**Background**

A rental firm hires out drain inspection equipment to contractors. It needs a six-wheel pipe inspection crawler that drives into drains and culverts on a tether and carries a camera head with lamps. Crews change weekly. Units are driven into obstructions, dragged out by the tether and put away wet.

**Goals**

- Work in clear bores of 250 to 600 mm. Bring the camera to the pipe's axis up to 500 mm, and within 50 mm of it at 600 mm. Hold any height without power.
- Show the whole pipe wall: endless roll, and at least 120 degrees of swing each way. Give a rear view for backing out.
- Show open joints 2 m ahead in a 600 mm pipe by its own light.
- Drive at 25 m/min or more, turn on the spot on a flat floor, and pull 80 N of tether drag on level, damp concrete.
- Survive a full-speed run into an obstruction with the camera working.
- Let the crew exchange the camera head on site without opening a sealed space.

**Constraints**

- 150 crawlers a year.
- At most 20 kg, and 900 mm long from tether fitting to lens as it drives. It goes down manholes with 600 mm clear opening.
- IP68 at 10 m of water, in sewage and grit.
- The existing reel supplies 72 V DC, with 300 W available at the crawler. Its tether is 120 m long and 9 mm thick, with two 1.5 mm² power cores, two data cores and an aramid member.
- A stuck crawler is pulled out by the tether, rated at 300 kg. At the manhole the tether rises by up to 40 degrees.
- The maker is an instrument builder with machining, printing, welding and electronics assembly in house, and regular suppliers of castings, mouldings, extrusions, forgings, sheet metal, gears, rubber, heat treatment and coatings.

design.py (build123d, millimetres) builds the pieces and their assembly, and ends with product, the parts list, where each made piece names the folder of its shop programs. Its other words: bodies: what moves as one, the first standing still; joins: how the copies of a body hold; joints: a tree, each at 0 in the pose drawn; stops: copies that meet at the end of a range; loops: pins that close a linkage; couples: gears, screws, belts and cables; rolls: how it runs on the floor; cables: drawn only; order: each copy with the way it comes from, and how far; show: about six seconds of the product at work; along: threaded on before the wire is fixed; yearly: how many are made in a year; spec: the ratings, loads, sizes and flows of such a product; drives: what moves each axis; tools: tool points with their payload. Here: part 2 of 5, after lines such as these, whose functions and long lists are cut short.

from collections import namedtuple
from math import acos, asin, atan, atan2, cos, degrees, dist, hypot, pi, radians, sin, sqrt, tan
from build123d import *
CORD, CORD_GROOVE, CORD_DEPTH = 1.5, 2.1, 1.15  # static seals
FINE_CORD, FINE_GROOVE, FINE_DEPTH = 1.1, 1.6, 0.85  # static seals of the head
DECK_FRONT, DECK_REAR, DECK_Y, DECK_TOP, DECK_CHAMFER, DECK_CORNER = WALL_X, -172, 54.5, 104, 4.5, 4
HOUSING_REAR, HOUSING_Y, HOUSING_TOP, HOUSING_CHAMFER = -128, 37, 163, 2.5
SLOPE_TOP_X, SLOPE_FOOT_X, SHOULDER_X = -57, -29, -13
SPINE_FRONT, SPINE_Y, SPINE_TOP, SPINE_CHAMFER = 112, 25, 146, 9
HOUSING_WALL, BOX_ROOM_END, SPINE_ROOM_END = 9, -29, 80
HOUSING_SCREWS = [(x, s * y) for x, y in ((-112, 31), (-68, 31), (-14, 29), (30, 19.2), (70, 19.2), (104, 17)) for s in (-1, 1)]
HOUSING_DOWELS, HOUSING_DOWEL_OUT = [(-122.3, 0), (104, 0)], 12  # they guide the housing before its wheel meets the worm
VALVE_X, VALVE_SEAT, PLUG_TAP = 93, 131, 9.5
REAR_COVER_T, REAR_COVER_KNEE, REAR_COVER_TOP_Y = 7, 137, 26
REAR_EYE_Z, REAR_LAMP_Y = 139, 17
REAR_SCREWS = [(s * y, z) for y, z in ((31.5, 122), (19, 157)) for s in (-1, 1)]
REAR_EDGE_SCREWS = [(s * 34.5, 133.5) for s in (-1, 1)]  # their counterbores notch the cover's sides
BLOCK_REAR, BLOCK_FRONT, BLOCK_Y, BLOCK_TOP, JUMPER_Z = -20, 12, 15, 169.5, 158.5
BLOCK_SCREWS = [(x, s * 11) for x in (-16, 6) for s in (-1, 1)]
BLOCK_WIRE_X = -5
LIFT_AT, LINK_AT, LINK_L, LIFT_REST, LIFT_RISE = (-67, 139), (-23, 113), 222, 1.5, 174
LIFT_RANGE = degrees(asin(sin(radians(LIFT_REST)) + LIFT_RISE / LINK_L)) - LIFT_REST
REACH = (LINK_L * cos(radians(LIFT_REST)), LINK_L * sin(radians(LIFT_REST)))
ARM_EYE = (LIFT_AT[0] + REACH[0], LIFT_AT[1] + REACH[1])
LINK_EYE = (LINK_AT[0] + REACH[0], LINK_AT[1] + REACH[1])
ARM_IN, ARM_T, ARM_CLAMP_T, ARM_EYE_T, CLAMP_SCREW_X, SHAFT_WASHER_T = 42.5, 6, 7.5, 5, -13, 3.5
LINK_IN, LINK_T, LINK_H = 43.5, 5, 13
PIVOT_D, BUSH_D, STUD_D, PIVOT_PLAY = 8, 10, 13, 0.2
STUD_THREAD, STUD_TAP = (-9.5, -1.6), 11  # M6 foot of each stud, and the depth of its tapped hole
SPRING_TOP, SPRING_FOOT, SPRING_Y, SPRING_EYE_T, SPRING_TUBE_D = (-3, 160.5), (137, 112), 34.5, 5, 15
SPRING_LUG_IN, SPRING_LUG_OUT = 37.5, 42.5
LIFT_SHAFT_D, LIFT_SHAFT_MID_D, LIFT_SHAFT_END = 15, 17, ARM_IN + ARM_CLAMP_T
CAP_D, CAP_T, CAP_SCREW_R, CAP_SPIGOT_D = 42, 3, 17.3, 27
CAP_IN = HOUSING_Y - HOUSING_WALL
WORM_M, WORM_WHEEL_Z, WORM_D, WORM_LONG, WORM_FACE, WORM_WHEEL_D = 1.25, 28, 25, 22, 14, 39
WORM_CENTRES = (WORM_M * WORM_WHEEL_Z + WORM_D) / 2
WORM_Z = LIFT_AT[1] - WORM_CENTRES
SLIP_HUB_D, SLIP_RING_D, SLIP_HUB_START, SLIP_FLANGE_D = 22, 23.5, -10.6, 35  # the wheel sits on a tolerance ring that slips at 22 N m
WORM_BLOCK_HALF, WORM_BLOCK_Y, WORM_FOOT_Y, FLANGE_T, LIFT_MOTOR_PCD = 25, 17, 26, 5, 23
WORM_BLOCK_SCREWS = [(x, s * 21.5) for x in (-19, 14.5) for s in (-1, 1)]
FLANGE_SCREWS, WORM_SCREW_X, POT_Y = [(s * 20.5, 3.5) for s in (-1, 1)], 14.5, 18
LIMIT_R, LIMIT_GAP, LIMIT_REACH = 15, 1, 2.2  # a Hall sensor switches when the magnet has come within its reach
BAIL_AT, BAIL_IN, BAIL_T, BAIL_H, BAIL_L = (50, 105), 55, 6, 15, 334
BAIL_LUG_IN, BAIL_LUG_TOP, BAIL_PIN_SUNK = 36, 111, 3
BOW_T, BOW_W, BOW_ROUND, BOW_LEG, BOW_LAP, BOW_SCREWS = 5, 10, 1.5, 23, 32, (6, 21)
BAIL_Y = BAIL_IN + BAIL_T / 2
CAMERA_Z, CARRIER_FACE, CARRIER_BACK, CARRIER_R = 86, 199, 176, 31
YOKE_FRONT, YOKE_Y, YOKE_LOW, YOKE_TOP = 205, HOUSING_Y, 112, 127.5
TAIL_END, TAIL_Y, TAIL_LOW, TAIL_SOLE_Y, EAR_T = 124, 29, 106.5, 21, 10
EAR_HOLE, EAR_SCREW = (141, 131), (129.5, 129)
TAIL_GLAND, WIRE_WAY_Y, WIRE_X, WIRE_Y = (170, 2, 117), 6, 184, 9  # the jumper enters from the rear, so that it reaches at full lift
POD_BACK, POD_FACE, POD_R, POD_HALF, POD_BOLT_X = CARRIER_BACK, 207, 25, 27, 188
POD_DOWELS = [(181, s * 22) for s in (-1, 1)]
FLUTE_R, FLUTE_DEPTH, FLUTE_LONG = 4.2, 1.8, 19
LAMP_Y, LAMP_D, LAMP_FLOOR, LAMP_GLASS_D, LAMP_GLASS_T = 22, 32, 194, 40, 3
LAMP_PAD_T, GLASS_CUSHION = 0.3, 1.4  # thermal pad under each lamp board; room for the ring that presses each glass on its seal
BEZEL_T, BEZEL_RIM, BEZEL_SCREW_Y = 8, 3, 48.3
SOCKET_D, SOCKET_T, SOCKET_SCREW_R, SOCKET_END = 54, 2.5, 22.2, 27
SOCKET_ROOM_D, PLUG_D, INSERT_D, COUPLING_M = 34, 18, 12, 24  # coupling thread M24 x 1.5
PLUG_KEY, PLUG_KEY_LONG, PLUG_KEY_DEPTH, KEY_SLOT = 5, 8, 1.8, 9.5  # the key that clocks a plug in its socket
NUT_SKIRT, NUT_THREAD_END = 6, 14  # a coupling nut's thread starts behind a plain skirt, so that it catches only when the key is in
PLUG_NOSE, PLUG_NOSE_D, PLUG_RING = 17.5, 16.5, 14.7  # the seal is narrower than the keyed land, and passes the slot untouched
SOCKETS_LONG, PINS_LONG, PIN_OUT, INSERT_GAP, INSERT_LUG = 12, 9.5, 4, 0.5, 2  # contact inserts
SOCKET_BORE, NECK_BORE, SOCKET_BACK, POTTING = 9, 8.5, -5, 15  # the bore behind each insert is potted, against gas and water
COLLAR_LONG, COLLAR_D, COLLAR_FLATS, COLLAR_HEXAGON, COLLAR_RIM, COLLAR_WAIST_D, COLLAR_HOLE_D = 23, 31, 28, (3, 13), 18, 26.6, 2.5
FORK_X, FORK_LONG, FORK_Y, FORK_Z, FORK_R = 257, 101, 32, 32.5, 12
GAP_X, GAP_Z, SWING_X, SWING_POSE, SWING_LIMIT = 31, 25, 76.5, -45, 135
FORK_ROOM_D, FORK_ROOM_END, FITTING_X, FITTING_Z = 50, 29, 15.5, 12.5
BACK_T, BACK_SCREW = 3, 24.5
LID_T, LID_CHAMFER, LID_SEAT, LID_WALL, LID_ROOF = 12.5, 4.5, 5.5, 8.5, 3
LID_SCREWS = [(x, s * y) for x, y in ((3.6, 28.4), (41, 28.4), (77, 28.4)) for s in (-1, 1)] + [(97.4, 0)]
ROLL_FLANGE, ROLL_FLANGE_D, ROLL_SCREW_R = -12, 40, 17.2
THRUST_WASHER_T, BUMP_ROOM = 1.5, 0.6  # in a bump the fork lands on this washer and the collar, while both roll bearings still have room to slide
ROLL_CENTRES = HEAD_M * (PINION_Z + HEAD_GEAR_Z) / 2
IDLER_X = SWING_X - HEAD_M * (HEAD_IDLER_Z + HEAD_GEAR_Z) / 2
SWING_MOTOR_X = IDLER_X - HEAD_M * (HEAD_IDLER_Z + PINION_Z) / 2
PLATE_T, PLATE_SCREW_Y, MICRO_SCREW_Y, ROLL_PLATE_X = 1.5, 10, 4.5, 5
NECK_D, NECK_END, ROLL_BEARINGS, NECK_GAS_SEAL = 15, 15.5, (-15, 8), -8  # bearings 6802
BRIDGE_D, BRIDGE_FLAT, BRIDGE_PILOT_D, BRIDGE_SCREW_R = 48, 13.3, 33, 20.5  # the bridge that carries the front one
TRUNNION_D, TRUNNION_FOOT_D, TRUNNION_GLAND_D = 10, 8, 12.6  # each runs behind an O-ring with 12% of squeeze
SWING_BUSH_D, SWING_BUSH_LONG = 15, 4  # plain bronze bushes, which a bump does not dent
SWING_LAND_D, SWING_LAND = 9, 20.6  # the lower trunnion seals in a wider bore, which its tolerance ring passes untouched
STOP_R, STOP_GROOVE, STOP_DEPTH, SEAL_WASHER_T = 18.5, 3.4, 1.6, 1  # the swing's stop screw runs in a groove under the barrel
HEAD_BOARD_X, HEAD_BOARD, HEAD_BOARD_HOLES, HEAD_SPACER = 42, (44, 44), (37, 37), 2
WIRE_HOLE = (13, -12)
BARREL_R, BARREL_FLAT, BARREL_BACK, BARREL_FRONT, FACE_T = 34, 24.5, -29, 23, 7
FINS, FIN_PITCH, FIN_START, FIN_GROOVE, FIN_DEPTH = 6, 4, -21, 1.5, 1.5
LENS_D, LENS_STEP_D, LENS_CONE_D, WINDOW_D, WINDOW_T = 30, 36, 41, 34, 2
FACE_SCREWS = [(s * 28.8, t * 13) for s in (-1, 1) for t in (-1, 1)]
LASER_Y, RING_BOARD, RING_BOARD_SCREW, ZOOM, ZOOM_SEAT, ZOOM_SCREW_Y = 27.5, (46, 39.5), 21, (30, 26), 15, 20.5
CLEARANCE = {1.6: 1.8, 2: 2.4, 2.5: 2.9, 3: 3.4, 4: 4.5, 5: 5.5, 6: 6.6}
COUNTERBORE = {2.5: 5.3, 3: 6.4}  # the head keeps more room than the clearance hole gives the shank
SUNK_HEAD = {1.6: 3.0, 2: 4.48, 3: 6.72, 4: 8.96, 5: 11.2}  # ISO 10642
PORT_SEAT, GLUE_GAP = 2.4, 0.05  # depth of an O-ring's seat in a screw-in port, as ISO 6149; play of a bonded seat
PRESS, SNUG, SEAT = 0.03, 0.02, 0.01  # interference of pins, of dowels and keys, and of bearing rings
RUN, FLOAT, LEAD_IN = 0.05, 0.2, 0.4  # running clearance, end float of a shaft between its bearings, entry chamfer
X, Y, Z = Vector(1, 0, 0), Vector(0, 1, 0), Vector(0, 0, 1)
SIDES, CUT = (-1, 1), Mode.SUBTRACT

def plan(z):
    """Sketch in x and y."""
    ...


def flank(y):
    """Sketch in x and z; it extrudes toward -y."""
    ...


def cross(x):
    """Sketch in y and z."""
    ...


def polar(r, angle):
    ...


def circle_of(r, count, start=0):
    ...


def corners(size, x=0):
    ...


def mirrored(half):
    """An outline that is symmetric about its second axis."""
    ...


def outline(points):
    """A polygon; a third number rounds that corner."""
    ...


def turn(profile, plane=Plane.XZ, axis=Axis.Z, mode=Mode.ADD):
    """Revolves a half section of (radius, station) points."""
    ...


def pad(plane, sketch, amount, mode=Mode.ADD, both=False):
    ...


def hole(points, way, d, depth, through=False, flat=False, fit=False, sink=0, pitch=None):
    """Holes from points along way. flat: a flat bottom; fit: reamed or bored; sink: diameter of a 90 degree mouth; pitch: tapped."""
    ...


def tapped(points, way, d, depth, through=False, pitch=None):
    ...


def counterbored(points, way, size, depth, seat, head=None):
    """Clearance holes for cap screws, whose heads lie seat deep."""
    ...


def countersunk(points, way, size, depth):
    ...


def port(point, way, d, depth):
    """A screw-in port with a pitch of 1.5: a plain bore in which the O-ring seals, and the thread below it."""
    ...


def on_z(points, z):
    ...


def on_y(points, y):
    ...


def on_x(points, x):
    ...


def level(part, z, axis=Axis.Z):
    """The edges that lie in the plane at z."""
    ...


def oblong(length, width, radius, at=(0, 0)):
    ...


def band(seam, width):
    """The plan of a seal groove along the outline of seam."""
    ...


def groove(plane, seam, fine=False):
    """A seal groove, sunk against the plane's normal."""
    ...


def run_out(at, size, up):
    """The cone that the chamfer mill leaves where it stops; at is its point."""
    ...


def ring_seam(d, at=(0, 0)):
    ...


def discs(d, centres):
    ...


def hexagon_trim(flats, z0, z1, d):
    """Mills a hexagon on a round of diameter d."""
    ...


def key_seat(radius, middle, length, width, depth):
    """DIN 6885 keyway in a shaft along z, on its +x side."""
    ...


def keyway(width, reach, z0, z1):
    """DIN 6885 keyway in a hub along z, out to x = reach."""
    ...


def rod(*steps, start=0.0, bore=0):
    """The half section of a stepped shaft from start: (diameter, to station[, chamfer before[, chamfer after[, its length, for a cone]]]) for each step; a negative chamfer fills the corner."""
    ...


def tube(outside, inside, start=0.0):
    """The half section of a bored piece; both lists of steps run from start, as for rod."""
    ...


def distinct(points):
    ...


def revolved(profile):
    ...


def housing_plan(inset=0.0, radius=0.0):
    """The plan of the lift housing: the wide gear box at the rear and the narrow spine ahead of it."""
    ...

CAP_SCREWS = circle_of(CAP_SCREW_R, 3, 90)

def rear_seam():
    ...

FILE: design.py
def make_lift_housing():
    lx, lz = LIFT_AT
    room_back, room_y, spine_y = HOUSING_REAR + HOUSING_WALL, HOUSING_Y - HOUSING_WALL, SPINE_Y - HOUSING_WALL
    with BuildPart() as housing:
        pad(plan(DECK_TOP), housing_plan(), SPINE_TOP - DECK_TOP)
        chamfer(level(housing, SPINE_TOP).filter_by(lambda e: e.center().X > SHOULDER_X), SPINE_CHAMFER)
        pad(flank(0), outline([(HOUSING_REAR, DECK_TOP), (SLOPE_FOOT_X + 3, DECK_TOP), (SLOPE_FOOT_X + 3, SPINE_TOP), (SLOPE_FOOT_X, SPINE_TOP, 8.5),
                               (SLOPE_TOP_X, HOUSING_TOP), (HOUSING_REAR, HOUSING_TOP)]), HOUSING_Y, both=True)
        for s in SIDES:
            edge = [(HOUSING_Y - HOUSING_CHAMFER, HOUSING_TOP), (HOUSING_Y, HOUSING_TOP), (HOUSING_Y, HOUSING_TOP - HOUSING_CHAMFER)]
            pad(cross(HOUSING_REAR), outline([(s * y, z) for y, z in edge]), SLOPE_FOOT_X - HOUSING_REAR, CUT)
        # the room inside, in four heights
        room = [(room_back, room_y, 6.5), (BOX_ROOM_END, room_y, 6.5), (BOX_ROOM_END, spine_y, 3), (SPINE_ROOM_END, spine_y, 6.5)]
        pad(plan(DECK_TOP), outline([*room, *[(x, -y, r) for x, y, r in reversed(room)]]), 32, CUT)
        for front, top in ((-44, 150), (-50, 156), (-56, 159.5)):
            pad(plan(DECK_TOP), oblong(front - room_back, 2 * room_y, 6.5, ((front + room_back) / 2, 0)), top - DECK_TOP, CUT)
        pad(cross(HOUSING_REAR), oblong(48, 19, 6.5, (0, REAR_EYE_Z)), HOUSING_WALL + 4, CUT)  # rear camera
        tapped(on_z(HOUSING_SCREWS, DECK_TOP), Z, 3, 6)
        hole(on_z(HOUSING_DOWELS, DECK_TOP), Z, 3.05, HOUSING_DOWEL_OUT + 1, sink=4)
        tapped(on_x(REAR_SCREWS + REAR_EDGE_SCREWS, HOUSING_REAR), X, 3, 5.5)
        # both seats of the bearing caps are bored in line from the left
        hole([(lx, -HOUSING_Y, lz)], Y, CAP_SPIGOT_D - 0.5, HOUSING_WALL, through=True, sink=CAP_SPIGOT_D + 2.7)
        hole([(lx, HOUSING_Y, lz)], -Y, CAP_SPIGOT_D, 2 * HOUSING_Y, through=True, fit=True, sink=CAP_SPIGOT_D + 2.7)
        for s in SIDES:
            tapped([(lx + u, s * HOUSING_Y, lz + v) for u, v in CAP_SCREWS], -s * Y, 3, 5.8)
            tapped([(LINK_AT[0], s * HOUSING_Y, LINK_AT[1])], -s * Y, 6, STUD_TAP)
        tapped(on_z(BLOCK_SCREWS, SPINE_TOP), -Z, 3, 7)
        hole([(BLOCK_WIRE_X, 0, SPINE_TOP)], -Z, 10, 10, through=True)
        port((VALVE_X, 0, SPINE_TOP), -Z, 12, PLUG_TAP)
        hole([(VALVE_X, 0, SPINE_TOP)], -Z, 10.5, SPINE_TOP - VALVE_SEAT, flat=True)  # the flat on which the valve's bonded seal lies
        tapped([(VALVE_X, 0, VALVE_SEAT)], -Z, 5, 7)
        hole([(VALVE_X, 0, DECK_TOP)], Z, 4, 20, through=True)
    return housing.part


def make_rear_cover():
    back = HOUSING_REAR - REAR_COVER_T
    with BuildPart() as cover:
        pad(cross(back), outline(mirrored([(HOUSING_Y, DECK_TOP + 0.5), (HOUSING_Y, REAR_COVER_KNEE), (REAR_COVER_TOP_Y, HOUSING_TOP)])), REAR_COVER_T)
        groove(cross(HOUSING_REAR), rear_seam())
        hole([(HOUSING_REAR, 0, REAR_EYE_Z)], -X, 16, REAR_COVER_T - 1.5, flat=True, sink=16.8)
        hole([(HOUSING_REAR, 0, REAR_EYE_Z)], -X, 12, REAR_COVER_T, through=True)
        hole([(HOUSING_REAR, s * REAR_LAMP_Y, REAR_EYE_Z) for s in SIDES], -X, 12, REAR_COVER_T - 1.5, flat=True, sink=12.8)
        hole([(HOUSING_REAR, s * REAR_LAMP_Y, REAR_EYE_Z) for s in SIDES], -X, 9, REAR_COVER_T, through=True)
        counterbored(on_x(REAR_SCREWS, back), X, 3, REAR_COVER_T, 3.5)
        counterbored(on_x(REAR_EDGE_SCREWS, back), X, 3, REAR_COVER_T, 3.5, head=7)
    return cover.part


def make_gland_block():
    with BuildPart() as block:
        pad(flank(0), outline([(BLOCK_REAR, SPINE_TOP), (BLOCK_FRONT, SPINE_TOP), (BLOCK_FRONT, BLOCK_TOP), (BLOCK_REAR + 14, BLOCK_TOP), (BLOCK_REAR, BLOCK_TOP - 4)]), BLOCK_Y, both=True)
        chamfer(level(block, BLOCK_TOP).sort_by(Axis.X)[-1], 1.5)
        pad(plan(SPINE_TOP), band(ring_seam(14.5, (BLOCK_WIRE_X, 0)), CORD_GROOVE), CORD_DEPTH, CUT)
        hole([(BLOCK_WIRE_X, 0, SPINE_TOP)], Z, 10, 15)
        tapped([(BLOCK_FRONT, 0, JUMPER_Z)], -X, 16, 8, pitch=1.5)
        hole([(BLOCK_FRONT, 0, JUMPER_Z)], -X, 14, 20)
        counterbored(on_z(BLOCK_SCREWS[2:], BLOCK_TOP), -Z, 3, BLOCK_TOP - SPINE_TOP, 3.5, head=COUNTERBORE[3])
        counterbored(on_z(BLOCK_SCREWS[:2], BLOCK_TOP), -Z, 3, BLOCK_TOP - SPINE_TOP, 9.5, head=COUNTERBORE[3])
    return block.part


PLUG_THREAD = (-8, -PORT_SEAT)
PLUG_PROFILE = rod((12, PLUG_THREAD[1], 1), (9.6, 0), (19, 2), (18, 5, 0, 1), start=PLUG_THREAD[0])


def make_port_plug():
    """M12 x 1.5; an O-ring lies in the relief under its flange, and seals in the port's plain bore."""
    with BuildPart() as plug:
        turn(PLUG_PROFILE)
        hexagon_trim(16, 2, 5, 18)
        hole([(0, 0, 5)], -Z, 6, 2, flat=True)
    return plug.part


# ================================================================ lift drive
CAP_SEALS = CAP_IN + 5 + FLOAT / 2
CAP_PROFILE = tube([(CAP_SPIGOT_D - RUN, HOUSING_Y, LEAD_IN), (CAP_D, HOUSING_Y + CAP_T, 0, 0.5)],
                   [(24 - SEAT, CAP_SEALS, LEAD_IN), (21, CAP_SEALS + 6, 0.3), (16, HOUSING_Y + CAP_T)], CAP_IN)


def make_bearing_cap():
    """Holds a 6802 bearing and two lip seals, back to back behind its rim; z counts from the middle plane."""
    with BuildPart() as cap:
        turn(CAP_PROFILE)
        countersunk(on_z(CAP_SCREWS, HOUSING_Y + CAP_T), -Z, 3, CAP_T)
    return cap.part


LIFT_SHAFT_PROFILE = rod((LIFT_SHAFT_D, -CAP_IN, 0.6), (LIFT_SHAFT_MID_D, SLIP_HUB_START, LEAD_IN, LEAD_IN), (LIFT_SHAFT_D, LIFT_SHAFT_END, 0, 0.6), start=-LIFT_SHAFT_END)
ARM_KEY, HUB_KEY = ARM_IN + ARM_CLAMP_T / 2, 5


def make_lift_shaft():
    with BuildPart() as shaft:
        turn(LIFT_SHAFT_PROFILE)
        key_seat(LIFT_SHAFT_D / 2, HUB_KEY, 25, 4, 2.5)
        for s in SIDES:
            key_seat(LIFT_SHAFT_D / 2, s * (ARM_KEY + 1.5), 14, 4, 2.5)  # runs out at the end
            tapped([(0, 0, s * LIFT_SHAFT_END)], -s * Z, 5, 10)
    return shaft.part


SLIP_HUB_END, HUB_KEYWAY = CAP_IN - FLOAT / 2, LIFT_SHAFT_D / 2 + 1.8
SLIP_HUB_PROFILE = tube([(SLIP_FLANGE_D, -WORM_FACE / 2, 0.3, 0.3), (SLIP_HUB_D, SLIP_HUB_END, 0, 2)], [(LIFT_SHAFT_D + SNUG, SLIP_HUB_END, 0.8, LEAD_IN)], SLIP_HUB_START)
LIMIT_MAGNET = polar(LIMIT_R, 90 + LIFT_RANGE / 2)


def make_slip_hub():
    """It carries worm wheel, magnet and potentiometer as one cartridge, between the shaft's collar and a bearing. Its z axis is the product's y axis."""
    with BuildPart() as hub:
        turn(SLIP_HUB_PROFILE)
        keyway(4, HUB_KEYWAY, SLIP_HUB_START, SLIP_HUB_END)
        hole([(*LIMIT_MAGNET, SLIP_HUB_START)], Z, 3 + GLUE_GAP, 2)
    return hub.part


WORM_ROOT_D, WORM_LEAD = WORM_D - 2.5 * WORM_M, pi * WORM_M
WORM_GAP = WORM_LEAD / 2 - 2.5 * WORM_M * tan(radians(20))  # width of the groove at its root
WORM_JOURNAL_D, WORM_BEARINGS = 15, (2 - WORM_BLOCK_HALF, WORM_BLOCK_HALF - 7)  # bearings 71902
WORM_PROFILE = rod((WORM_JOURNAL_D, WORM_BEARINGS[0] + 7, LEAD_IN), (WORM_ROOT_D - 0.3, -WORM_LONG / 2), (WORM_D + 2 * WORM_M, WORM_LONG / 2), (WORM_ROOT_D - 0.3, WORM_BEARINGS[1]),
                   (WORM_JOURNAL_D, WORM_BLOCK_HALF - 0.2, 0, LEAD_IN), start=WORM_BEARINGS[0])


def make_worm():
    """Single start, right hand; a groove lies on +x at z = 0."""
    root, tip = WORM_ROOT_D / 2, WORM_D / 2 + WORM_M + 0.2
    mouth = WORM_GAP / 2 + (tip - root) * tan(radians(20))
    section = Plane.XZ * outline([(root, -WORM_GAP / 2), (tip, -mouth), (tip, mouth), (root, WORM_GAP / 2)])
    coil = Solid.sweep(section.faces()[0], Wire(Edge.make_helix(WORM_LEAD, WORM_LEAD, WORM_D / 2)), is_frenet=True)
    with BuildPart() as worm:
        turn(WORM_PROFILE)
        for k in range(-4, 4):
            add(Pos(0, 0, k * WORM_LEAD) * coil, mode=CUT)
        hole([(0, 0, WORM_BLOCK_HALF - 0.2)], -Z, 6, 13.5, fit=True, sink=6.8)
        tapped([(0, root, WORM_SCREW_X)], -Y, 4, root - 2, through=True)
    return worm.part


LIMIT_ANGLE = radians(LIFT_RANGE / 2) + LIMIT_REACH / LIMIT_R  # the sensors stand their reach beyond the ends of the travel
LIMIT_SWITCHES = [(s * LIMIT_R * sin(LIMIT_ANGLE), WORM_CENTRES - LIMIT_R * cos(LIMIT_ANGLE)) for s in SIDES]
WORM_FOOT, LIMIT_FACE, TAB_SLOT = DECK_TOP - WORM_Z, SLIP_HUB_START - LIMIT_GAP, 4.1


def make_worm_block():
    """The worm's axis is the x axis; the wheel stands over the origin."""
    half, side, foot_top, crest = WORM_BLOCK_HALF, WORM_BLOCK_Y, WORM_FOOT + 6, 20.8
    with BuildPart() as block:
        pad(cross(-half), outline([(-side, -side), (side, -side), (side, side), (LIMIT_FACE, side), (LIMIT_FACE, crest), (-side, crest)]), 2 * half)
        pad(cross(-half), outline(mirrored([(WORM_FOOT_Y, WORM_FOOT), (WORM_FOOT_Y, foot_top)])), 2 * half)
        wall = [(half - 12, side), (half - 6, side, 3.2), (half - 6, 24.5), (half, 24.5)]
        pad(plan(foot_top), outline([*wall, *[(p[0], -p[1], *p[2:]) for p in reversed(wall)]]), 7)
        pad(plan(6), oblong(33, 9 - LIMIT_FACE, 3.5, (1, (9 + LIMIT_FACE) / 2)), crest, CUT)
        funnel = mirrored([(TAB_SLOT / 2, WORM_FOOT), (TAB_SLOT / 2, foot_top - 3), (TAB_SLOT / 2 + 2, foot_top)])
        pad(flank(WORM_FOOT_Y), outline(funnel), WORM_FOOT_Y - side, CUT)  # it takes the potentiometer's tab
        hole([(half, 0, 0)], -X, 28 - SEAT, half - WORM_BEARINGS[0] + FLOAT / 2, flat=True, fit=True, sink=28.8)
        hole([(half, 0, 0)], -X, 23, 2 * half, through=True)
        hole(on_z(WORM_BLOCK_SCREWS, foot_top), -Z, CLEARANCE[4], 6, through=True)
        tapped(on_x(FLANGE_SCREWS, half), -X, 3, 6, through=True)
        tapped(on_y(LIMIT_SWITCHES, -side), Y, 3, side + LIMIT_FACE, through=True)
    return block.part


LIFT_MOTOR_SCREWS, FLANGE_RELIEF = circle_of(LIFT_MOTOR_PCD / 2, 4, 45), 0.5


def make_motor_flange():
    """Its face is relieved, so that it touches only the outer ring of the worm's bearing."""
    ear = WORM_FOOT + 0.5
    with BuildPart() as flange:
        pad(plan(0), outline(mirrored([(15, -16, 1), (15, ear, 2.1), (24.5, ear, 2), (24.5, 8, 2), (12, 16, 2)])), FLANGE_T)
        pad(plan(0), ring_seam(24.5) + discs(9, LIFT_MOTOR_SCREWS), FLANGE_RELIEF, CUT)
        hole([(0, 0, 0)], Z, 14, FLANGE_T, through=True, fit=True)
        countersunk(on_z(LIFT_MOTOR_SCREWS, FLANGE_RELIEF), Z, 3, FLANGE_T - FLANGE_RELIEF)
        hole(on_z(FLANGE_SCREWS, 0), Z, CLEARANCE[3], FLANGE_T, through=True)
    return flange.part


# ================================================================ arms, links and bail
ARM_SPRING = (SPRING_TOP[0] - LIFT_AT[0], SPRING_TOP[1] - LIFT_AT[1])
CLAMP_TOP, CLAMP_SLIT, ARM_STEP, ARM_CHAMFER = 7, 2.1, 39, 0.8


def make_right_arm():
    """Drawn as it lies with the lift down; the shaft is the z axis, and the inner face z = 0."""
    ex, ez = REACH
    side = [(-18, -11.5, 1), (2, -12.8, 12), (71.5, 15, 25), (159, 18.3, 15), (198.5, ez - 7, 15), (ex, ez - 7), (ex, ez + 7), (204, ez + 7, 15),
            (167, 31.8, 15), (75.5, 29.6, 25), (-7.5, 11, 2), (-7.8, CLAMP_TOP, 1.6), (-18, CLAMP_TOP, 1)]
    beyond, stop = lambda x: outline([(x, -20), (ex + 10, -20), (ex + 10, 40), (x, 40)]), ARM_STEP + 3
    with BuildPart() as arm:
        pad(plan(0), outline(side) + ring_seam(14, REACH), ARM_CLAMP_T)
        chamfer(level(arm, ARM_CLAMP_T), ARM_CHAMFER)
        pad(plan(ARM_T), beyond(stop), ARM_CLAMP_T, CUT)
        chamfer(level(arm, ARM_T).filter_by(lambda e: e.center().X > stop + 1), ARM_CHAMFER)
        for (x0, z0, _), (x1, z1, _) in (side[1:3], side[9:11]):  # the chamfer runs out short of the step
            outward = Vector(z1 - z0, x0 - x1).normalized()
            run_out(Vector(stop, z0 + (z1 - z0) * (stop - x0) / (x1 - x0), ARM_T - ARM_CHAMFER - 0.5) + outward * 0.5, ARM_CHAMFER, Z)
        pad(plan(ARM_T), beyond(ARM_STEP), ARM_CLAMP_T, CUT)
        pad(plan(ARM_EYE_T), beyond(ex - 8), ARM_CLAMP_T, CUT)
        pad(plan(0), oblong(18, 4, 1.9, (9, 0)), ARM_CLAMP_T, CUT)  # keyway, run on so that the clamp can close
        pad(plan(0), outline([(-19, -CLAMP_SLIT / 2), (0, -CLAMP_SLIT / 2), (0, CLAMP_SLIT / 2), (-19, CLAMP_SLIT / 2)]), ARM_CLAMP_T, CUT)
        hole([(0, 0, ARM_CLAMP_T)], -Z, LIFT_SHAFT_D, ARM_CLAMP_T, through=True, fit=True)
        hole([(ex, ez, ARM_EYE_T)], -Z, BUSH_D, ARM_EYE_T, through=True, fit=True)
        countersunk([(*ARM_SPRING, ARM_T)], -Z, 4, ARM_T)
        hole([(CLAMP_SCREW_X, CLAMP_TOP, ARM_CLAMP_T / 2)], -Y, CLEARANCE[4], CLAMP_TOP, through=True)
        tapped([(CLAMP_SCREW_X, -CLAMP_SLIT / 2, ARM_CLAMP_T / 2)], -Y, 4, 11, through=True)
    return arm.part


def make_left_arm():
    with BuildPart() as arm:
        add(mirror(make_right_arm(), Plane.XY, mode=Mode.PRIVATE))
    return arm.part


def make_lower_link():
    notch = BAIL_AT[0] - LINK_AT[0] + 2
    with BuildPart() as link:
        with BuildSketch():
            with Locations((LINK_L / 2, 0)):
                SlotCenterToCenter(LINK_L, LINK_H)
            with Locations((137, 0)):
                SlotOverall(75, 7, mode=CUT)
            Polygon((notch - 16, -LINK_H / 2), (notch - 12, -1.7), (notch + 11, -1.7), (notch + 15, -LINK_H / 2), align=None, mode=CUT)  # clears the bail lug, with overtravel
        extrude(amount=LINK_T)
        hole([(0, 0, LINK_T), (LINK_L, 0, LINK_T)], -Z, BUSH_D, LINK_T, through=True, fit=True)
    return link.part


LINK_STUD_BODY, ARM_STUD_BODY = LINK_IN - HOUSING_Y - PIVOT_PLAY / 2, ARM_IN - TAIL_Y - PIVOT_PLAY / 2
LINK_STUD_END, ARM_STUD_END = LINK_STUD_BODY + LINK_T + PIVOT_PLAY, ARM_STUD_BODY + ARM_EYE_T + PIVOT_PLAY
STUD_FOOT, LINK_STUD_THREAD = [(6, STUD_THREAD[1], 0.7), (4.5, 0)], (LINK_STUD_END + 1.5, LINK_STUD_END + 5)
LINK_STUD_PROFILE = rod(*STUD_FOOT, (STUD_D, LINK_STUD_BODY, 0.3, 0.3), (PIVOT_D - RUN, LINK_STUD_END, 0, 0.2),
                        (4.5, LINK_STUD_THREAD[0]), (6, LINK_STUD_THREAD[1], 0, 0.6), start=STUD_THREAD[0])
ARM_STUD_PROFILE = rod(*STUD_FOOT, (STUD_D, ARM_STUD_BODY, 0.3, 0.3), (PIVOT_D - RUN, ARM_STUD_END, 0, 0.3), start=STUD_THREAD[0])
SHAFT_WASHER_DISH = SHAFT_WASHER_T - 0.5
SHAFT_WASHER_PROFILE = tube([(21, SHAFT_WASHER_T, 0, 1)], [(CLEARANCE[5], SHAFT_WASHER_DISH, 0, (SUNK_HEAD[5] - CLEARANCE[5]) / 2), (16, SHAFT_WASHER_T)])
PIVOT_WASHER_PROFILE = tube([(13, 3, 0, 1)], [(CLEARANCE[4], 3, 0, (SUNK_HEAD[4] - CLEARANCE[4]) / 2)])
SLEEVE_BODY = ARM_IN - SPRING_Y - SPRING_EYE_T / 2 - PIVOT_PLAY
SPRING_SLEEVE_PROFILE = tube([(10, SLEEVE_BODY, 0.3), (6, SLEEVE_BODY + SPRING_EYE_T + 2 * PIVOT_PLAY, 0, 0.2)], [(4.2, SLEEVE_BODY + SPRING_EYE_T + 2 * PIVOT_PLAY)])
CLIP_AT = SPRING_LUG_OUT - SPRING_Y + SPRING_EYE_T / 2 + PIVOT_PLAY
SPRING_PIN_PROFILE = rod((9, 0, 0.3), (6 + PRESS, SPRING_LUG_OUT - SPRING_LUG_IN), (6, CLIP_AT), (5, CLIP_AT + 0.8), (6, CLIP_AT + 2, 0, 0.3), start=-0.8)
BAIL_GRIP = BAIL_PIN_SUNK + BAIL_IN + BAIL_T + 0.3 - DECK_Y
BAIL_PIN_PROFILE = rod(*STUD_FOOT, (PIVOT_D - PRESS, BAIL_GRIP, 0.2), (14, BAIL_GRIP + 5.5, 0.3, 0.8), (9, BAIL_GRIP + 6), start=STUD_THREAD[0])


def spanner_flats(flats, z0, z1):
    for s in SIDES:
        pad(plan(z0), outline([(-10, s * flats / 2), (10, s * flats / 2), (10, s * 10), (-10, s * 10)]), z1 - z0, CUT)


def hex_socket(flats, z, depth):
    hole([(0, 0, z)], -Z, flats, depth + 0.8)
    with BuildSketch() as socket:
        RegularPolygon(flats / 2, 6, major_radius=False)
    pad(plan(z), socket.sketch, -depth, CUT)


def make_link_stud():
    with BuildPart() as stud:
        turn(LINK_STUD_PROFILE)
        spanner_flats(11, 1.2, LINK_STUD_BODY)
        hex_socket(2.5, LINK_STUD_THREAD[1], 2)
    return stud.part


def make_arm_stud():
    with BuildPart() as stud:
        turn(ARM_STUD_PROFILE)
        spanner_flats(11, ARM_STUD_BODY - 6, ARM_STUD_BODY)
        tapped([(0, 0, ARM_STUD_END)], -Z, 4, 8.5)
    return stud.part


def make_shaft_washer():
    return revolved(SHAFT_WASHER_PROFILE)


def make_pivot_washer():
    return revolved(PIVOT_WASHER_PROFILE)


def make_spring_sleeve():
    return revolved(SPRING_SLEEVE_PROFILE)


def make_spring_pin():
    return revolved(SPRING_PIN_PROFILE)


def make_bail_pin():
    with BuildPart() as pin:
        turn(BAIL_PIN_PROFILE)
        hex_socket(4, BAIL_GRIP + 6, 3)
    return pin.part


BOW_LEG_END = BOW_LAP - BAIL_L
BAR_SEATS = (6, 4)  # the bar's tail steps down under the two screw heads


def make_bail_bar():
    """Its pivot is the z axis; the bow's leg lies in the rebate under its rear end."""
    h = BAIL_H / 2
    with BuildPart() as bar:
        with BuildSketch():
            Polygon((0, -h), (0, h), (BOW_LEG_END - 1, h), (BOW_LEG_END - 2.5, BAR_SEATS[0]), (BOW_LEG_END - 13, BAR_SEATS[0]), (BOW_LEG_END - 16, BAR_SEATS[1]),
                    (6 - BAIL_L, BAR_SEATS[1]), (-BAIL_L, 1), (-BAIL_L, BOW_T - h), (BOW_LEG_END, BOW_T - h), (BOW_LEG_END, -h), align=None)
            Circle(h)
        extrude(amount=BAIL_T)
        hole([(0, 0, BAIL_T)], -Z, PIVOT_D, BAIL_T, through=True, fit=True)
        hole([(BOW_LEG_END - run, BOW_T - h, BAIL_T / 2) for run in BOW_SCREWS], Y, CLEARANCE[3], BAIL_H - BOW_T, through=True)
    return bar.part

def make_bail_bow():
    """Its legs end at x = 0."""
    with BuildPart() as bow:
        with BuildSketch():
            with Locations((-BOW_LEG, 0)):
                Circle(BAIL_Y + BOW_W / 2)
                Circle(BAIL_Y - BOW_W / 2, mode=CUT)
                Rectangle(4 * BAIL_Y, 4 * BAIL_Y, align=(Align.MIN, Align.CENTER), mode=CUT)
            with Locations(*[(-BOW_LEG / 2, s * BAIL_Y) for s in SIDES]):
                Rectangle(BOW_LEG, BOW_W)
        extrude(amount=BOW_T)
        fillet(level(bow, BOW_T).filter_by(lambda e: e.center().X < -1), BOW_ROUND)
        tapped([(-run, s * BAIL_Y, BOW_T) for run in BOW_SCREWS for s in SIDES], -Z, 3, BOW_T, through=True)
    return bow.part


# ================================================================ carrier and lamp pod
SOCKET_SCREWS = circle_of(SOCKET_SCREW_R, 6)
SOCKET_FLOOR = CARRIER_BACK + 4


def make_carrier():
    ex, ez = ARM_EYE
    flute_r = CARRIER_R + FLUTE_R - FLUTE_DEPTH
    haunches = outline(mirrored([(CARRIER_R, CAMERA_Z), (CARRIER_R, YOKE_LOW - 6, 8.5), (YOKE_Y, YOKE_LOW)]))
    with BuildPart() as carrier:
        # round boss for the camera socket, hanging under the yoke
        with BuildSketch(cross(CARRIER_BACK)):
            with Locations((0, CAMERA_Z)):
                Circle(CARRIER_R)
            add(haunches)
        extrude(amount=CARRIER_FACE - CARRIER_BACK)
        centres = [(s * (CARRIER_R + FLUTE_R - FLUTE_DEPTH), CAMERA_Z + 11) for s in SIDES]
        centres += [(s * polar(flute_r, a)[0], CAMERA_Z + polar(flute_r, a)[1]) for s in SIDES for a in (-12, -43, -74)]
        pad(cross(CARRIER_BACK), discs(2 * FLUTE_R, centres), FLUTE_LONG, CUT)
        pad(flank(0), outline([(CARRIER_BACK, YOKE_LOW), (CARRIER_FACE, YOKE_LOW), (CARRIER_FACE, YOKE_LOW + 1.5), (YOKE_FRONT - 4, YOKE_LOW + 1.5), (YOKE_FRONT, YOKE_LOW + 5.5),
                               (YOKE_FRONT, YOKE_TOP), (CARRIER_BACK, YOKE_TOP)]), YOKE_Y, both=True)
        # forked tail, with the jumper's gland between the two ears for the arms
        pad(cross(TAIL_END), outline(mirrored([(TAIL_SOLE_Y, TAIL_LOW), (TAIL_Y, TAIL_LOW + 10), (TAIL_Y, YOKE_TOP)])), CARRIER_BACK - TAIL_END)
        pad(cross(TAIL_END), outline(mirrored([(TAIL_Y - EAR_T, TAIL_LOW), (TAIL_Y - EAR_T, YOKE_TOP)])), TAIL_GLAND[0] - TAIL_END, CUT)
        ear = outline([(TAIL_END, YOKE_TOP), (ex + 7, YOKE_TOP), (ex + 7, ez + 7, 6.9), (ex - 5, ez + 7, 6), (TAIL_END, 133, 4)])
        for s in SIDES:
            pad(flank(s * TAIL_Y), ear, s * EAR_T)
            tapped([(ex, s * TAIL_Y, ez)], -s * Y, 6, EAR_T, through=True)
            hole([(EAR_HOLE[0], s * TAIL_Y, EAR_HOLE[1])], -s * Y, 12, EAR_T, through=True)
            tapped([(EAR_SCREW[0], s * TAIL_Y, EAR_SCREW[1])], -s * Y, 2.5, EAR_T, through=True)
            tapped([(LINK_EYE[0], s * YOKE_Y, LINK_EYE[1])], -s * Y, 6, STUD_TAP)
        # room for the lamp driver, and the ways of the wires
        hole([(CARRIER_FACE, 0, CAMERA_Z)], -X, SOCKET_ROOM_D, CARRIER_FACE - SOCKET_FLOOR, flat=True, fit=True, sink=SOCKET_ROOM_D + 1)
        tapped([(CARRIER_FACE, y, CAMERA_Z + z) for y, z in SOCKET_SCREWS], -X, 3, 7)
        tapped([TAIL_GLAND], X, 16, 8.5, pitch=1.5)
        hole([(TAIL_GLAND[0], WIRE_WAY_Y, TAIL_GLAND[2])], X, 6.5, WIRE_X - TAIL_GLAND[0])
        hole([(WIRE_X, s * WIRE_Y, YOKE_TOP) for s in SIDES], -Z, 6, YOKE_TOP - CAMERA_Z - 6, through=True)
        tapped([(POD_BOLT_X, 0, YOKE_TOP)], -Z, 6, 12.6)
        hole(on_z(POD_DOWELS, YOKE_TOP), -Z, 3 - SNUG, 5, fit=True)
        for s in SIDES:
            groove(plan(YOKE_TOP), ring_seam(9.5, (WIRE_X, s * WIRE_Y)))
    return carrier.part


def oval(grow=0.0):
    with BuildSketch() as sketch:
        SlotCenterToCenter(2 * POD_HALF, 2 * (POD_R + grow))
    return sketch.sketch


POD_LONG, POD_BOLT = POD_FACE - POD_BACK, POD_BOLT_X - POD_BACK
POD_BOLT_SEAT = -POD_R + 14
LAMP_SCREW_R = 12.5


def make_lamp_pod():
    """Its back lies on z = 0; x runs across the crawler and y up."""
    out, floor = POD_R + FLUTE_R - FLUTE_DEPTH, LAMP_FLOOR - POD_BACK
    with BuildPart() as pod:
        pad(plan(0), oval(), POD_LONG)
        chamfer(level(pod, 0), 2)
        centres = [(s * u, out) for s in SIDES for u in (14, POD_HALF)]
        centres += [(s * (POD_HALF + polar(out, a)[0]), polar(out, a)[1]) for s in SIDES for a in (54, 18, -18, -54)]
        pad(plan(0), discs(2 * FLUTE_R, centres), FLUTE_LONG, CUT)
        hole([(s * LAMP_Y, 0, POD_LONG) for s in SIDES], -Z, LAMP_D, POD_LONG - floor, flat=True)
        for s in SIDES:
            groove(plan(POD_LONG), ring_seam(LAMP_D + 3.6, (s * LAMP_Y, 0)))
            pad(plan(floor), oblong(17, 6, 2.95, (s * (LAMP_Y - 5.5), 0)), -11, CUT)  # wire way
            tapped([(s * LAMP_Y + u, v, floor) for u, v in circle_of(LAMP_SCREW_R, 2, 90)], -Z, 2, 5)
        hole([(s * WIRE_Y, -POD_R, WIRE_X - POD_BACK) for s in SIDES], Y, 6, POD_R)
        hole([(y, -POD_R, x - POD_BACK) for x, y in POD_DOWELS], Y, 3.1, 5)
        tapped([(s * BEZEL_SCREW_Y, 0, POD_LONG) for s in SIDES], -Z, 3, 8)
        port((0, POD_R, POD_BOLT), -Y, 12, PLUG_TAP)
        hole([(0, POD_R, POD_BOLT)], -Y, 10.5, POD_R - POD_BOLT_SEAT, flat=True)
        hole([(0, -POD_R, POD_BOLT)], Y, CLEARANCE[6], POD_R + POD_BOLT_SEAT, through=True)
    return pod.part


def make_bezel():
    with BuildPart() as bezel:
        pad(plan(0), oval(), BEZEL_RIM)
        chamfer(level(bezel, BEZEL_RIM), 1)
        pad(plan(BEZEL_RIM), oval(-3), BEZEL_T - BEZEL_RIM)
        chamfer(level(bezel, BEZEL_T), 2)
        counterbored([(s * BEZEL_SCREW_Y, 0, BEZEL_T) for s in SIDES], -Z, 3, BEZEL_T, BEZEL_T - BEZEL_RIM, head=6.5)
        hole([(s * LAMP_Y, 0, 0) for s in SIDES], Z, LAMP_GLASS_D + 0.4, LAMP_GLASS_T + GLASS_CUSHION, flat=True)
        hole([(s * LAMP_Y, 0, BEZEL_T) for s in SIDES], -Z, LAMP_D, BEZEL_T, through=True, flat=True)
    return bezel.part


# ================================================================ camera coupling and roll bearing
def coupling_end(end):
    """The last steps of a socket: thread relief, then M24 x 1.5."""
    return [(COUPLING_M - 2.4, end - 13), (COUPLING_M, end, 1, 1)]


def coupling_bore(end):
    """The last steps of a socket's bore: the insert's seat, the bore in which the plug seals, a cone, and the wider land with the key slot."""
    return [(INSERT_D + GLUE_GAP, end - PLUG_NOSE - INSERT_GAP), (PLUG_NOSE_D, end - KEY_SLOT - 0.7, 0, (PLUG_D - PLUG_NOSE_D) / 2, 2), (PLUG_D, end, 0, 0.8)]


def plug_steps(face):
    """The plug that enters a socket whose end is at face: its nose with the O-ring groove, the keyed land, and the shoulder that the nut pulls on."""
    return [(PLUG_NOSE_D - RUN, face - PLUG_RING - 1, LEAD_IN), (PLUG_NOSE_D - 2 * CORD_DEPTH, face - PLUG_RING + 1), (PLUG_NOSE_D - RUN, face - KEY_SLOT - 0.3),
            (PLUG_D - RUN, face, LEAD_IN), (21.8, face + 4, 0.3, 0.3)]


def nut_bore(long):
    return [(COUPLING_M + 0.6, NUT_SKIRT), (COUPLING_M, NUT_THREAD_END, 0.3), (COUPLING_M + 0.4, 18), (18.4, long)]


def key_slot(end):
    keyway(3.1, COUPLING_M, end - KEY_SLOT, end)


def plug_key_seat(face):
    key_seat(PLUG_D / 2, face - PLUG_KEY, PLUG_KEY_LONG, 3 - SNUG, PLUG_KEY_DEPTH)


def lug_notch(shoulder, way):
    """It lies in line with the key, and clocks the insert that stands on the shoulder."""
    keyway(INSERT_LUG, INSERT_D / 2, *sorted([shoulder, shoulder + way * (INSERT_LUG + 1)]))


# The live side of each coupling has the sockets. The pins lie sunk: in the neck's nose, and deep in the tether socket.
NECK_SHIFT = CARRIER_FACE - FORK_X  # the socket's face, in the head's x
NECK_FACE = NECK_SHIFT + SOCKET_END
NECK_PINS = PLUG_NOSE - PIN_OUT - 0.2  # from the socket's end to the pin insert
NECK_SHOULDER, SOCKET_SHOULDER = NECK_FACE - NECK_PINS + PINS_LONG, SOCKET_END - NECK_PINS - INSERT_GAP - SOCKETS_LONG
SOCKET_PROFILE = tube([(SOCKET_ROOM_D - RUN, -3.5, LEAD_IN), (SOCKET_ROOM_D - 2.3, -1.5), (SOCKET_ROOM_D - RUN, 0), (SOCKET_D, SOCKET_T, 0, 0.4), (33, 11, 0, 0.8), *coupling_end(SOCKET_END)],
                      [(SOCKET_BORE, SOCKET_SHOULDER), *coupling_bore(SOCKET_END)], SOCKET_BACK)
# The fork has FLOAT of end play on the neck: the gas holds it forward against the circlip, and a bump drives it back on to the thrust washer.
CIRCLIP_X, NECK_STEP, NECK_JOURNAL_D = ROLL_BEARINGS[1] + 5, ROLL_BEARINGS[0] - BUMP_ROOM, NECK_D - SEAT
COLLAR_BACK = NECK_FACE - NUT_THREAD_END
NOSE_END = COLLAR_BACK + COLLAR_LONG + THRUST_WASHER_T + FLOAT
NECK_PROFILE = tube([*plug_steps(NECK_FACE), (18, NECK_STEP, 0, 0.6, 1.2), (NECK_JOURNAL_D, CIRCLIP_X), (14.3, CIRCLIP_X + 1.1), (NECK_JOURNAL_D, NECK_END, 0, 0.6)],
                    [(INSERT_D + GLUE_GAP, NECK_SHOULDER, LEAD_IN), (NECK_BORE, NECK_END)], NECK_FACE - PLUG_NOSE)
COLLAR_PROFILE = tube([(COLLAR_D, COLLAR_HEXAGON[1], 0.8, 1), (COLLAR_WAIST_D, COLLAR_RIM), (COLLAR_FLATS - 0.2, COLLAR_LONG, 0.3, 0.3)], nut_bore(COLLAR_LONG))
ROLL_HOUSING_PROFILE = tube([(29, ROLL_FLANGE, 0.6), (ROLL_FLANGE_D, -BACK_T, 0.8, 0.3), (28 - RUN, -2), (26.3, -0.5), (28 - RUN, 1, 0, 0.3)],
                            [(24 - SEAT, ROLL_BEARINGS[0] + 5, LEAD_IN), (21, NECK_GAS_SEAL), (24 - SEAT, 1, 0, LEAD_IN)], NOSE_END)
ROLL_SCREWS = circle_of(ROLL_SCREW_R, 6)
BRIDGE_SCREWS = [polar(BRIDGE_SCREW_R, angle) for angle in (20, 160, 270)]
BRIDGE_SCREW_SEAT, BRIDGE_PILOT = CIRCLIP_X - 2.7, ROLL_PLATE_X - 1
BRIDGE_PROFILE = tube([(BRIDGE_PILOT_D - PRESS, ROLL_PLATE_X, 0.3), (BRIDGE_D, CIRCLIP_X, 0, 0.5)],
                      [(30, ROLL_PLATE_X), (21, ROLL_BEARINGS[1]), (24 - SEAT, CIRCLIP_X, 0, LEAD_IN)], BRIDGE_PILOT)


def make_camera_socket():
    with BuildPart() as socket:
        turn(SOCKET_PROFILE)
        hole(on_z(SOCKET_SCREWS, SOCKET_T), -Z, CLEARANCE[3], SOCKET_T, through=True)
        key_slot(SOCKET_END)
        lug_notch(SOCKET_SHOULDER, -1)
    return socket.part


def make_neck():
    with BuildPart() as neck:
        turn(NECK_PROFILE)
        plug_key_seat(NECK_FACE)
        lug_notch(NECK_SHOULDER, 1)
    return neck.part


def make_collar():
    with BuildPart() as collar:
        turn(COLLAR_PROFILE)
        hexagon_trim(COLLAR_FLATS, *COLLAR_HEXAGON, COLLAR_D)
        for u, v in circle_of(1, 6):  # for a hook spanner; they also drain the thread
            hole([(u * COLLAR_WAIST_D / 2, v * COLLAR_WAIST_D / 2, (COLLAR_HEXAGON[1] + COLLAR_RIM) / 2)], Vector(-u, -v), COLLAR_HOLE_D, 1.5, through=True)
    return collar.part


def make_roll_housing():
    with BuildPart() as housing:
        turn(ROLL_HOUSING_PROFILE)
        hole(on_z(ROLL_SCREWS, ROLL_FLANGE), Z, CLEARANCE[2.5], -BACK_T - ROLL_FLANGE, through=True)
    return housing.part


def make_roll_bridge():
    """It carries the front roll bearing, 23 ahead of the rear one; its flat clears the roll motor."""
    with BuildPart() as bridge:
        turn(BRIDGE_PROFILE)
        pad(flank(BRIDGE_D), oblong(2 * BRIDGE_D, 2 * BRIDGE_D, 1), BRIDGE_D - BRIDGE_FLAT, CUT)
        counterbored(on_z(BRIDGE_SCREWS, CIRCLIP_X), -Z, 2.5, CIRCLIP_X - ROLL_PLATE_X, CIRCLIP_X - BRIDGE_SCREW_SEAT)
    return bridge.part


def back_seam():
    return ring_seam(FORK_ROOM_D + 4)


BACK_SCREWS = corners((2 * BACK_SCREW, 2 * BACK_SCREW))
ROLL_PLATE_SCREWS = [(s * PLATE_SCREW_Y, ROLL_CENTRES) for s in SIDES]


def make_back_plate():
    with BuildPart() as plate:
        pad(cross(-BACK_T), oblong(2 * FORK_Y, 2 * FORK_Z, 1), BACK_T)
        # the spigot is thick enough for blind holes, and has rooms for the roll gear and its pinion
        pad(cross(0), ring_seam(FORK_ROOM_D - 0.1), ROLL_PLATE_X)
        pad(cross(1), ring_seam(HEAD_GEAR_D + 0.6) + oblong(11, 30, 2, (0, ROLL_CENTRES)), ROLL_PLATE_X, CUT)
        groove(cross(0), back_seam(), fine=True)
        hole([(-BACK_T, 0, 0)], X, 28, BACK_T + 1, through=True, fit=True, sink=28.8)
        tapped(on_x(ROLL_SCREWS, -BACK_T), X, 2.5, 4)
        hole([(ROLL_PLATE_X, 0, 0)], -X, BRIDGE_PILOT_D, ROLL_PLATE_X - BRIDGE_PILOT + FLOAT, flat=True, fit=True)
        tapped(on_x(BRIDGE_SCREWS, ROLL_PLATE_X), -X, 2.5, 5.5)
        tapped(on_x(ROLL_PLATE_SCREWS, ROLL_PLATE_X), -X, 2, 5.2)
        hole(on_x(BACK_SCREWS, 0), -X, CLEARANCE[3], BACK_T, through=True)
    return plate.part


# ================================================================ fork and barrel
def fork_plan(inset=0.0, back=0.0, back_r=0.0):
    y, front = FORK_Y - inset, FORK_LONG - inset
    rear = (back_r,) if back_r else ()
    return outline([(back, -y, *rear), (front, -y, max(FORK_R - inset, 5)), (front, y, max(FORK_R - inset, 5)), (back, y, *rear)])


def lid_seam():
    return fork_plan(6.8, 2.6, 9)


SWING_PLATE_SCREWS = [(SWING_MOTOR_X, s * PLATE_SCREW_Y) for s in SIDES]
SENSOR_SCREW = (SWING_X, -12.5)
STOP_ANGLE = SWING_LIMIT + 1  # the groove ends just past the range, before the wires in the trunnion twist off
STOP_SCREW = (SWING_X, STOP_R)


def make_fork():
    arm = FORK_Z - GAP_Z
    with BuildPart() as fork:
        pad(plan(0), fork_plan(), FORK_Z, both=True)
        pad(flank(0), outline([(GAP_X, -GAP_Z), (FORK_LONG, -GAP_Z), (FORK_LONG, GAP_Z), (GAP_X, GAP_Z)]), FORK_Y, CUT, both=True)
        hole([(0, 0, 0)], X, FORK_ROOM_D, FORK_ROOM_END, flat=True, sink=FORK_ROOM_D + 0.8)  # room for both motors
        tapped(on_x(BACK_SCREWS, 0), X, 3, 6)
        for s in SIDES:
            tapped(on_z(LID_SCREWS, s * FORK_Z), -s * Z, 2.5, 5.2)
            hole([(SWING_X, 0, s * FORK_Z)], -s * Z, SWING_BUSH_D, SWING_BUSH_LONG, flat=True, fit=True, sink=SWING_BUSH_D + 0.6)
            hole([(SWING_X, 0, s * FORK_Z)], -s * Z, TRUNNION_GLAND_D, 6.2, flat=True, fit=True)  # O-ring
            hole([(SWING_X, 0, s * FORK_Z)], -s * Z, TRUNNION_D + 0.4, arm, through=True)
            tapped([(FITTING_X, -FORK_Y, s * FITTING_Z)], Y, 8, 14, through=True, pitch=1)
        pad(plan(-FORK_Z), oblong(12, 15, 2.2, (SWING_MOTOR_X, 0)), 10, CUT)  # swing motor
        tapped(on_z(SWING_PLATE_SCREWS, -FORK_Z), Z, 2, 5.2)
        tapped([(IDLER_X, 0, -FORK_Z)], Z, 3, 5)
        tapped([(*STOP_SCREW, -FORK_Z)], Z, 3, arm, through=True)
        tapped(on_z([*corners(HEAD_BOARD_HOLES, HEAD_BOARD_X), SENSOR_SCREW], FORK_Z), -Z, 2, 5.2)
        hole([(*WIRE_HOLE, FORK_Z)], -Z, 9, 15, through=True)
    return fork.part


def make_fork_cover():
    with BuildPart() as cover:
        pad(plan(0), fork_plan(), LID_T)
        chamfer(level(cover, LID_T).filter_by(lambda e: e.center().X > 1), LID_CHAMFER)
        pad(flank(0), outline([(0, LID_T - LID_CHAMFER), (LID_CHAMFER, LID_T), (0, LID_T)]), FORK_Y, CUT, both=True)
        pad(plan(0), fork_plan(LID_WALL, 4.4, 7.3), LID_T - LID_ROOF, CUT)
        pad(plan(0), band(lid_seam(), FINE_GROOVE), FINE_DEPTH, CUT)
        counterbored(on_z(LID_SCREWS, LID_T), -Z, 2.5, LID_T, LID_T - LID_SEAT)
    return cover.part


BARREL_PROFILE = rod(*[step for k in range(FINS) for step in ((2 * BARREL_R, FIN_START + k * FIN_PITCH, 5 * (k == 0)), (2 * (BARREL_R - FIN_DEPTH), FIN_START + k * FIN_PITCH + FIN_GROOVE))],
                     (2 * BARREL_R, BARREL_FRONT), start=BARREL_BACK)
ZOOM_ROOM_W, ZOOM_FLOOR, ZOOM_ROOF = ZOOM[0] + 5, -ZOOM[1] / 2 - 0.5, ZOOM[1] / 2 + 4


def face_seam():
    quarter = [(31.8, 4.2, 2), (24.9, 9, 2), (24.9, 21.9, 4)]
    half = [(u, -v, r) for u, v, r in reversed(quarter)] + quarter
    return outline([*half, *[(-u, -v, r) for u, v, r in half]])


def barrel_flats(z0, z1):
    pad(plan(z0), outline(mirrored([(2 * BARREL_R, -BARREL_FLAT), (2 * BARREL_R, BARREL_FLAT)])), z1 - z0, Mode.INTERSECT)


def make_barrel():
    """It looks along z; the trunnions lie on the y axis."""
    with BuildPart() as barrel:
        turn(BARREL_PROFILE)
        barrel_flats(BARREL_BACK, BARREL_FRONT)
        pad(plan(BARREL_FRONT), oblong(ZOOM_ROOM_W, ZOOM_ROOF - ZOOM_FLOOR, 5.5, (0, (ZOOM_ROOF + ZOOM_FLOOR) / 2)), BARREL_BACK + 4 - BARREL_FRONT, CUT)  # zoom module
        pad(plan(BARREL_FRONT), oblong(RING_BOARD[0] + 0.8, RING_BOARD[1] + 0.8, 3.2), ZOOM_SEAT - BARREL_FRONT, CUT)  # ring board
        pad(plan(BARREL_FRONT), oblong(2 * LASER_Y + 5, 5, 2.4), ZOOM_SEAT - BARREL_FRONT, CUT)  # lasers
        groove(plan(BARREL_FRONT), face_seam(), fine=True)
        tapped(on_z(FACE_SCREWS, BARREL_FRONT), -Z, 2.5, 6)
        tapped([(s * ZOOM_SCREW_Y, s * 9, ZOOM_SEAT) for s in SIDES], -Z, 2, 5)
        # both seats of the trunnions are reamed in line from below
        hole([(0, BARREL_FLAT, 0)], -Y, TRUNNION_FOOT_D - 0.2, BARREL_FLAT - ZOOM_ROOF, through=True, sink=TRUNNION_FOOT_D + 0.4)
        hole([(0, -BARREL_FLAT, 0)], Y, SWING_LAND_D, BARREL_FLAT - SWING_LAND, flat=True, fit=True, sink=SWING_LAND_D + 0.8)
        hole([(0, -SWING_LAND, 0)], Y, TRUNNION_FOOT_D, SWING_LAND + BARREL_FLAT, through=True, fit=True, sink=TRUNNION_FOOT_D + 0.6)
        with BuildSketch() as stop:
            SlotArc(CenterArc((0, 0), STOP_R, -STOP_ANGLE, 2 * STOP_ANGLE, mode=Mode.PRIVATE), STOP_GROOVE)
        pad(flank(-BARREL_FLAT), stop.sketch, -STOP_DEPTH, CUT)
    return barrel.part


FACE_RING_PROFILE = distinct([(WINDOW_D / 2 + 0.05, 0), *rod((2 * BARREL_R, FACE_T, 0, 2))[1:-1], (LENS_CONE_D / 2, FACE_T), (LENS_STEP_D / 2, FACE_T - 1.2),
                              (LENS_STEP_D / 2, FACE_T - 1.8), (LENS_D / 2, FACE_T - 3.5), (LENS_D / 2, WINDOW_T), (WINDOW_D / 2 + 0.05, WINDOW_T)])
RING_BOARD_SCREWS = [(s * RING_BOARD_SCREW, -s * 6) for s in SIDES]
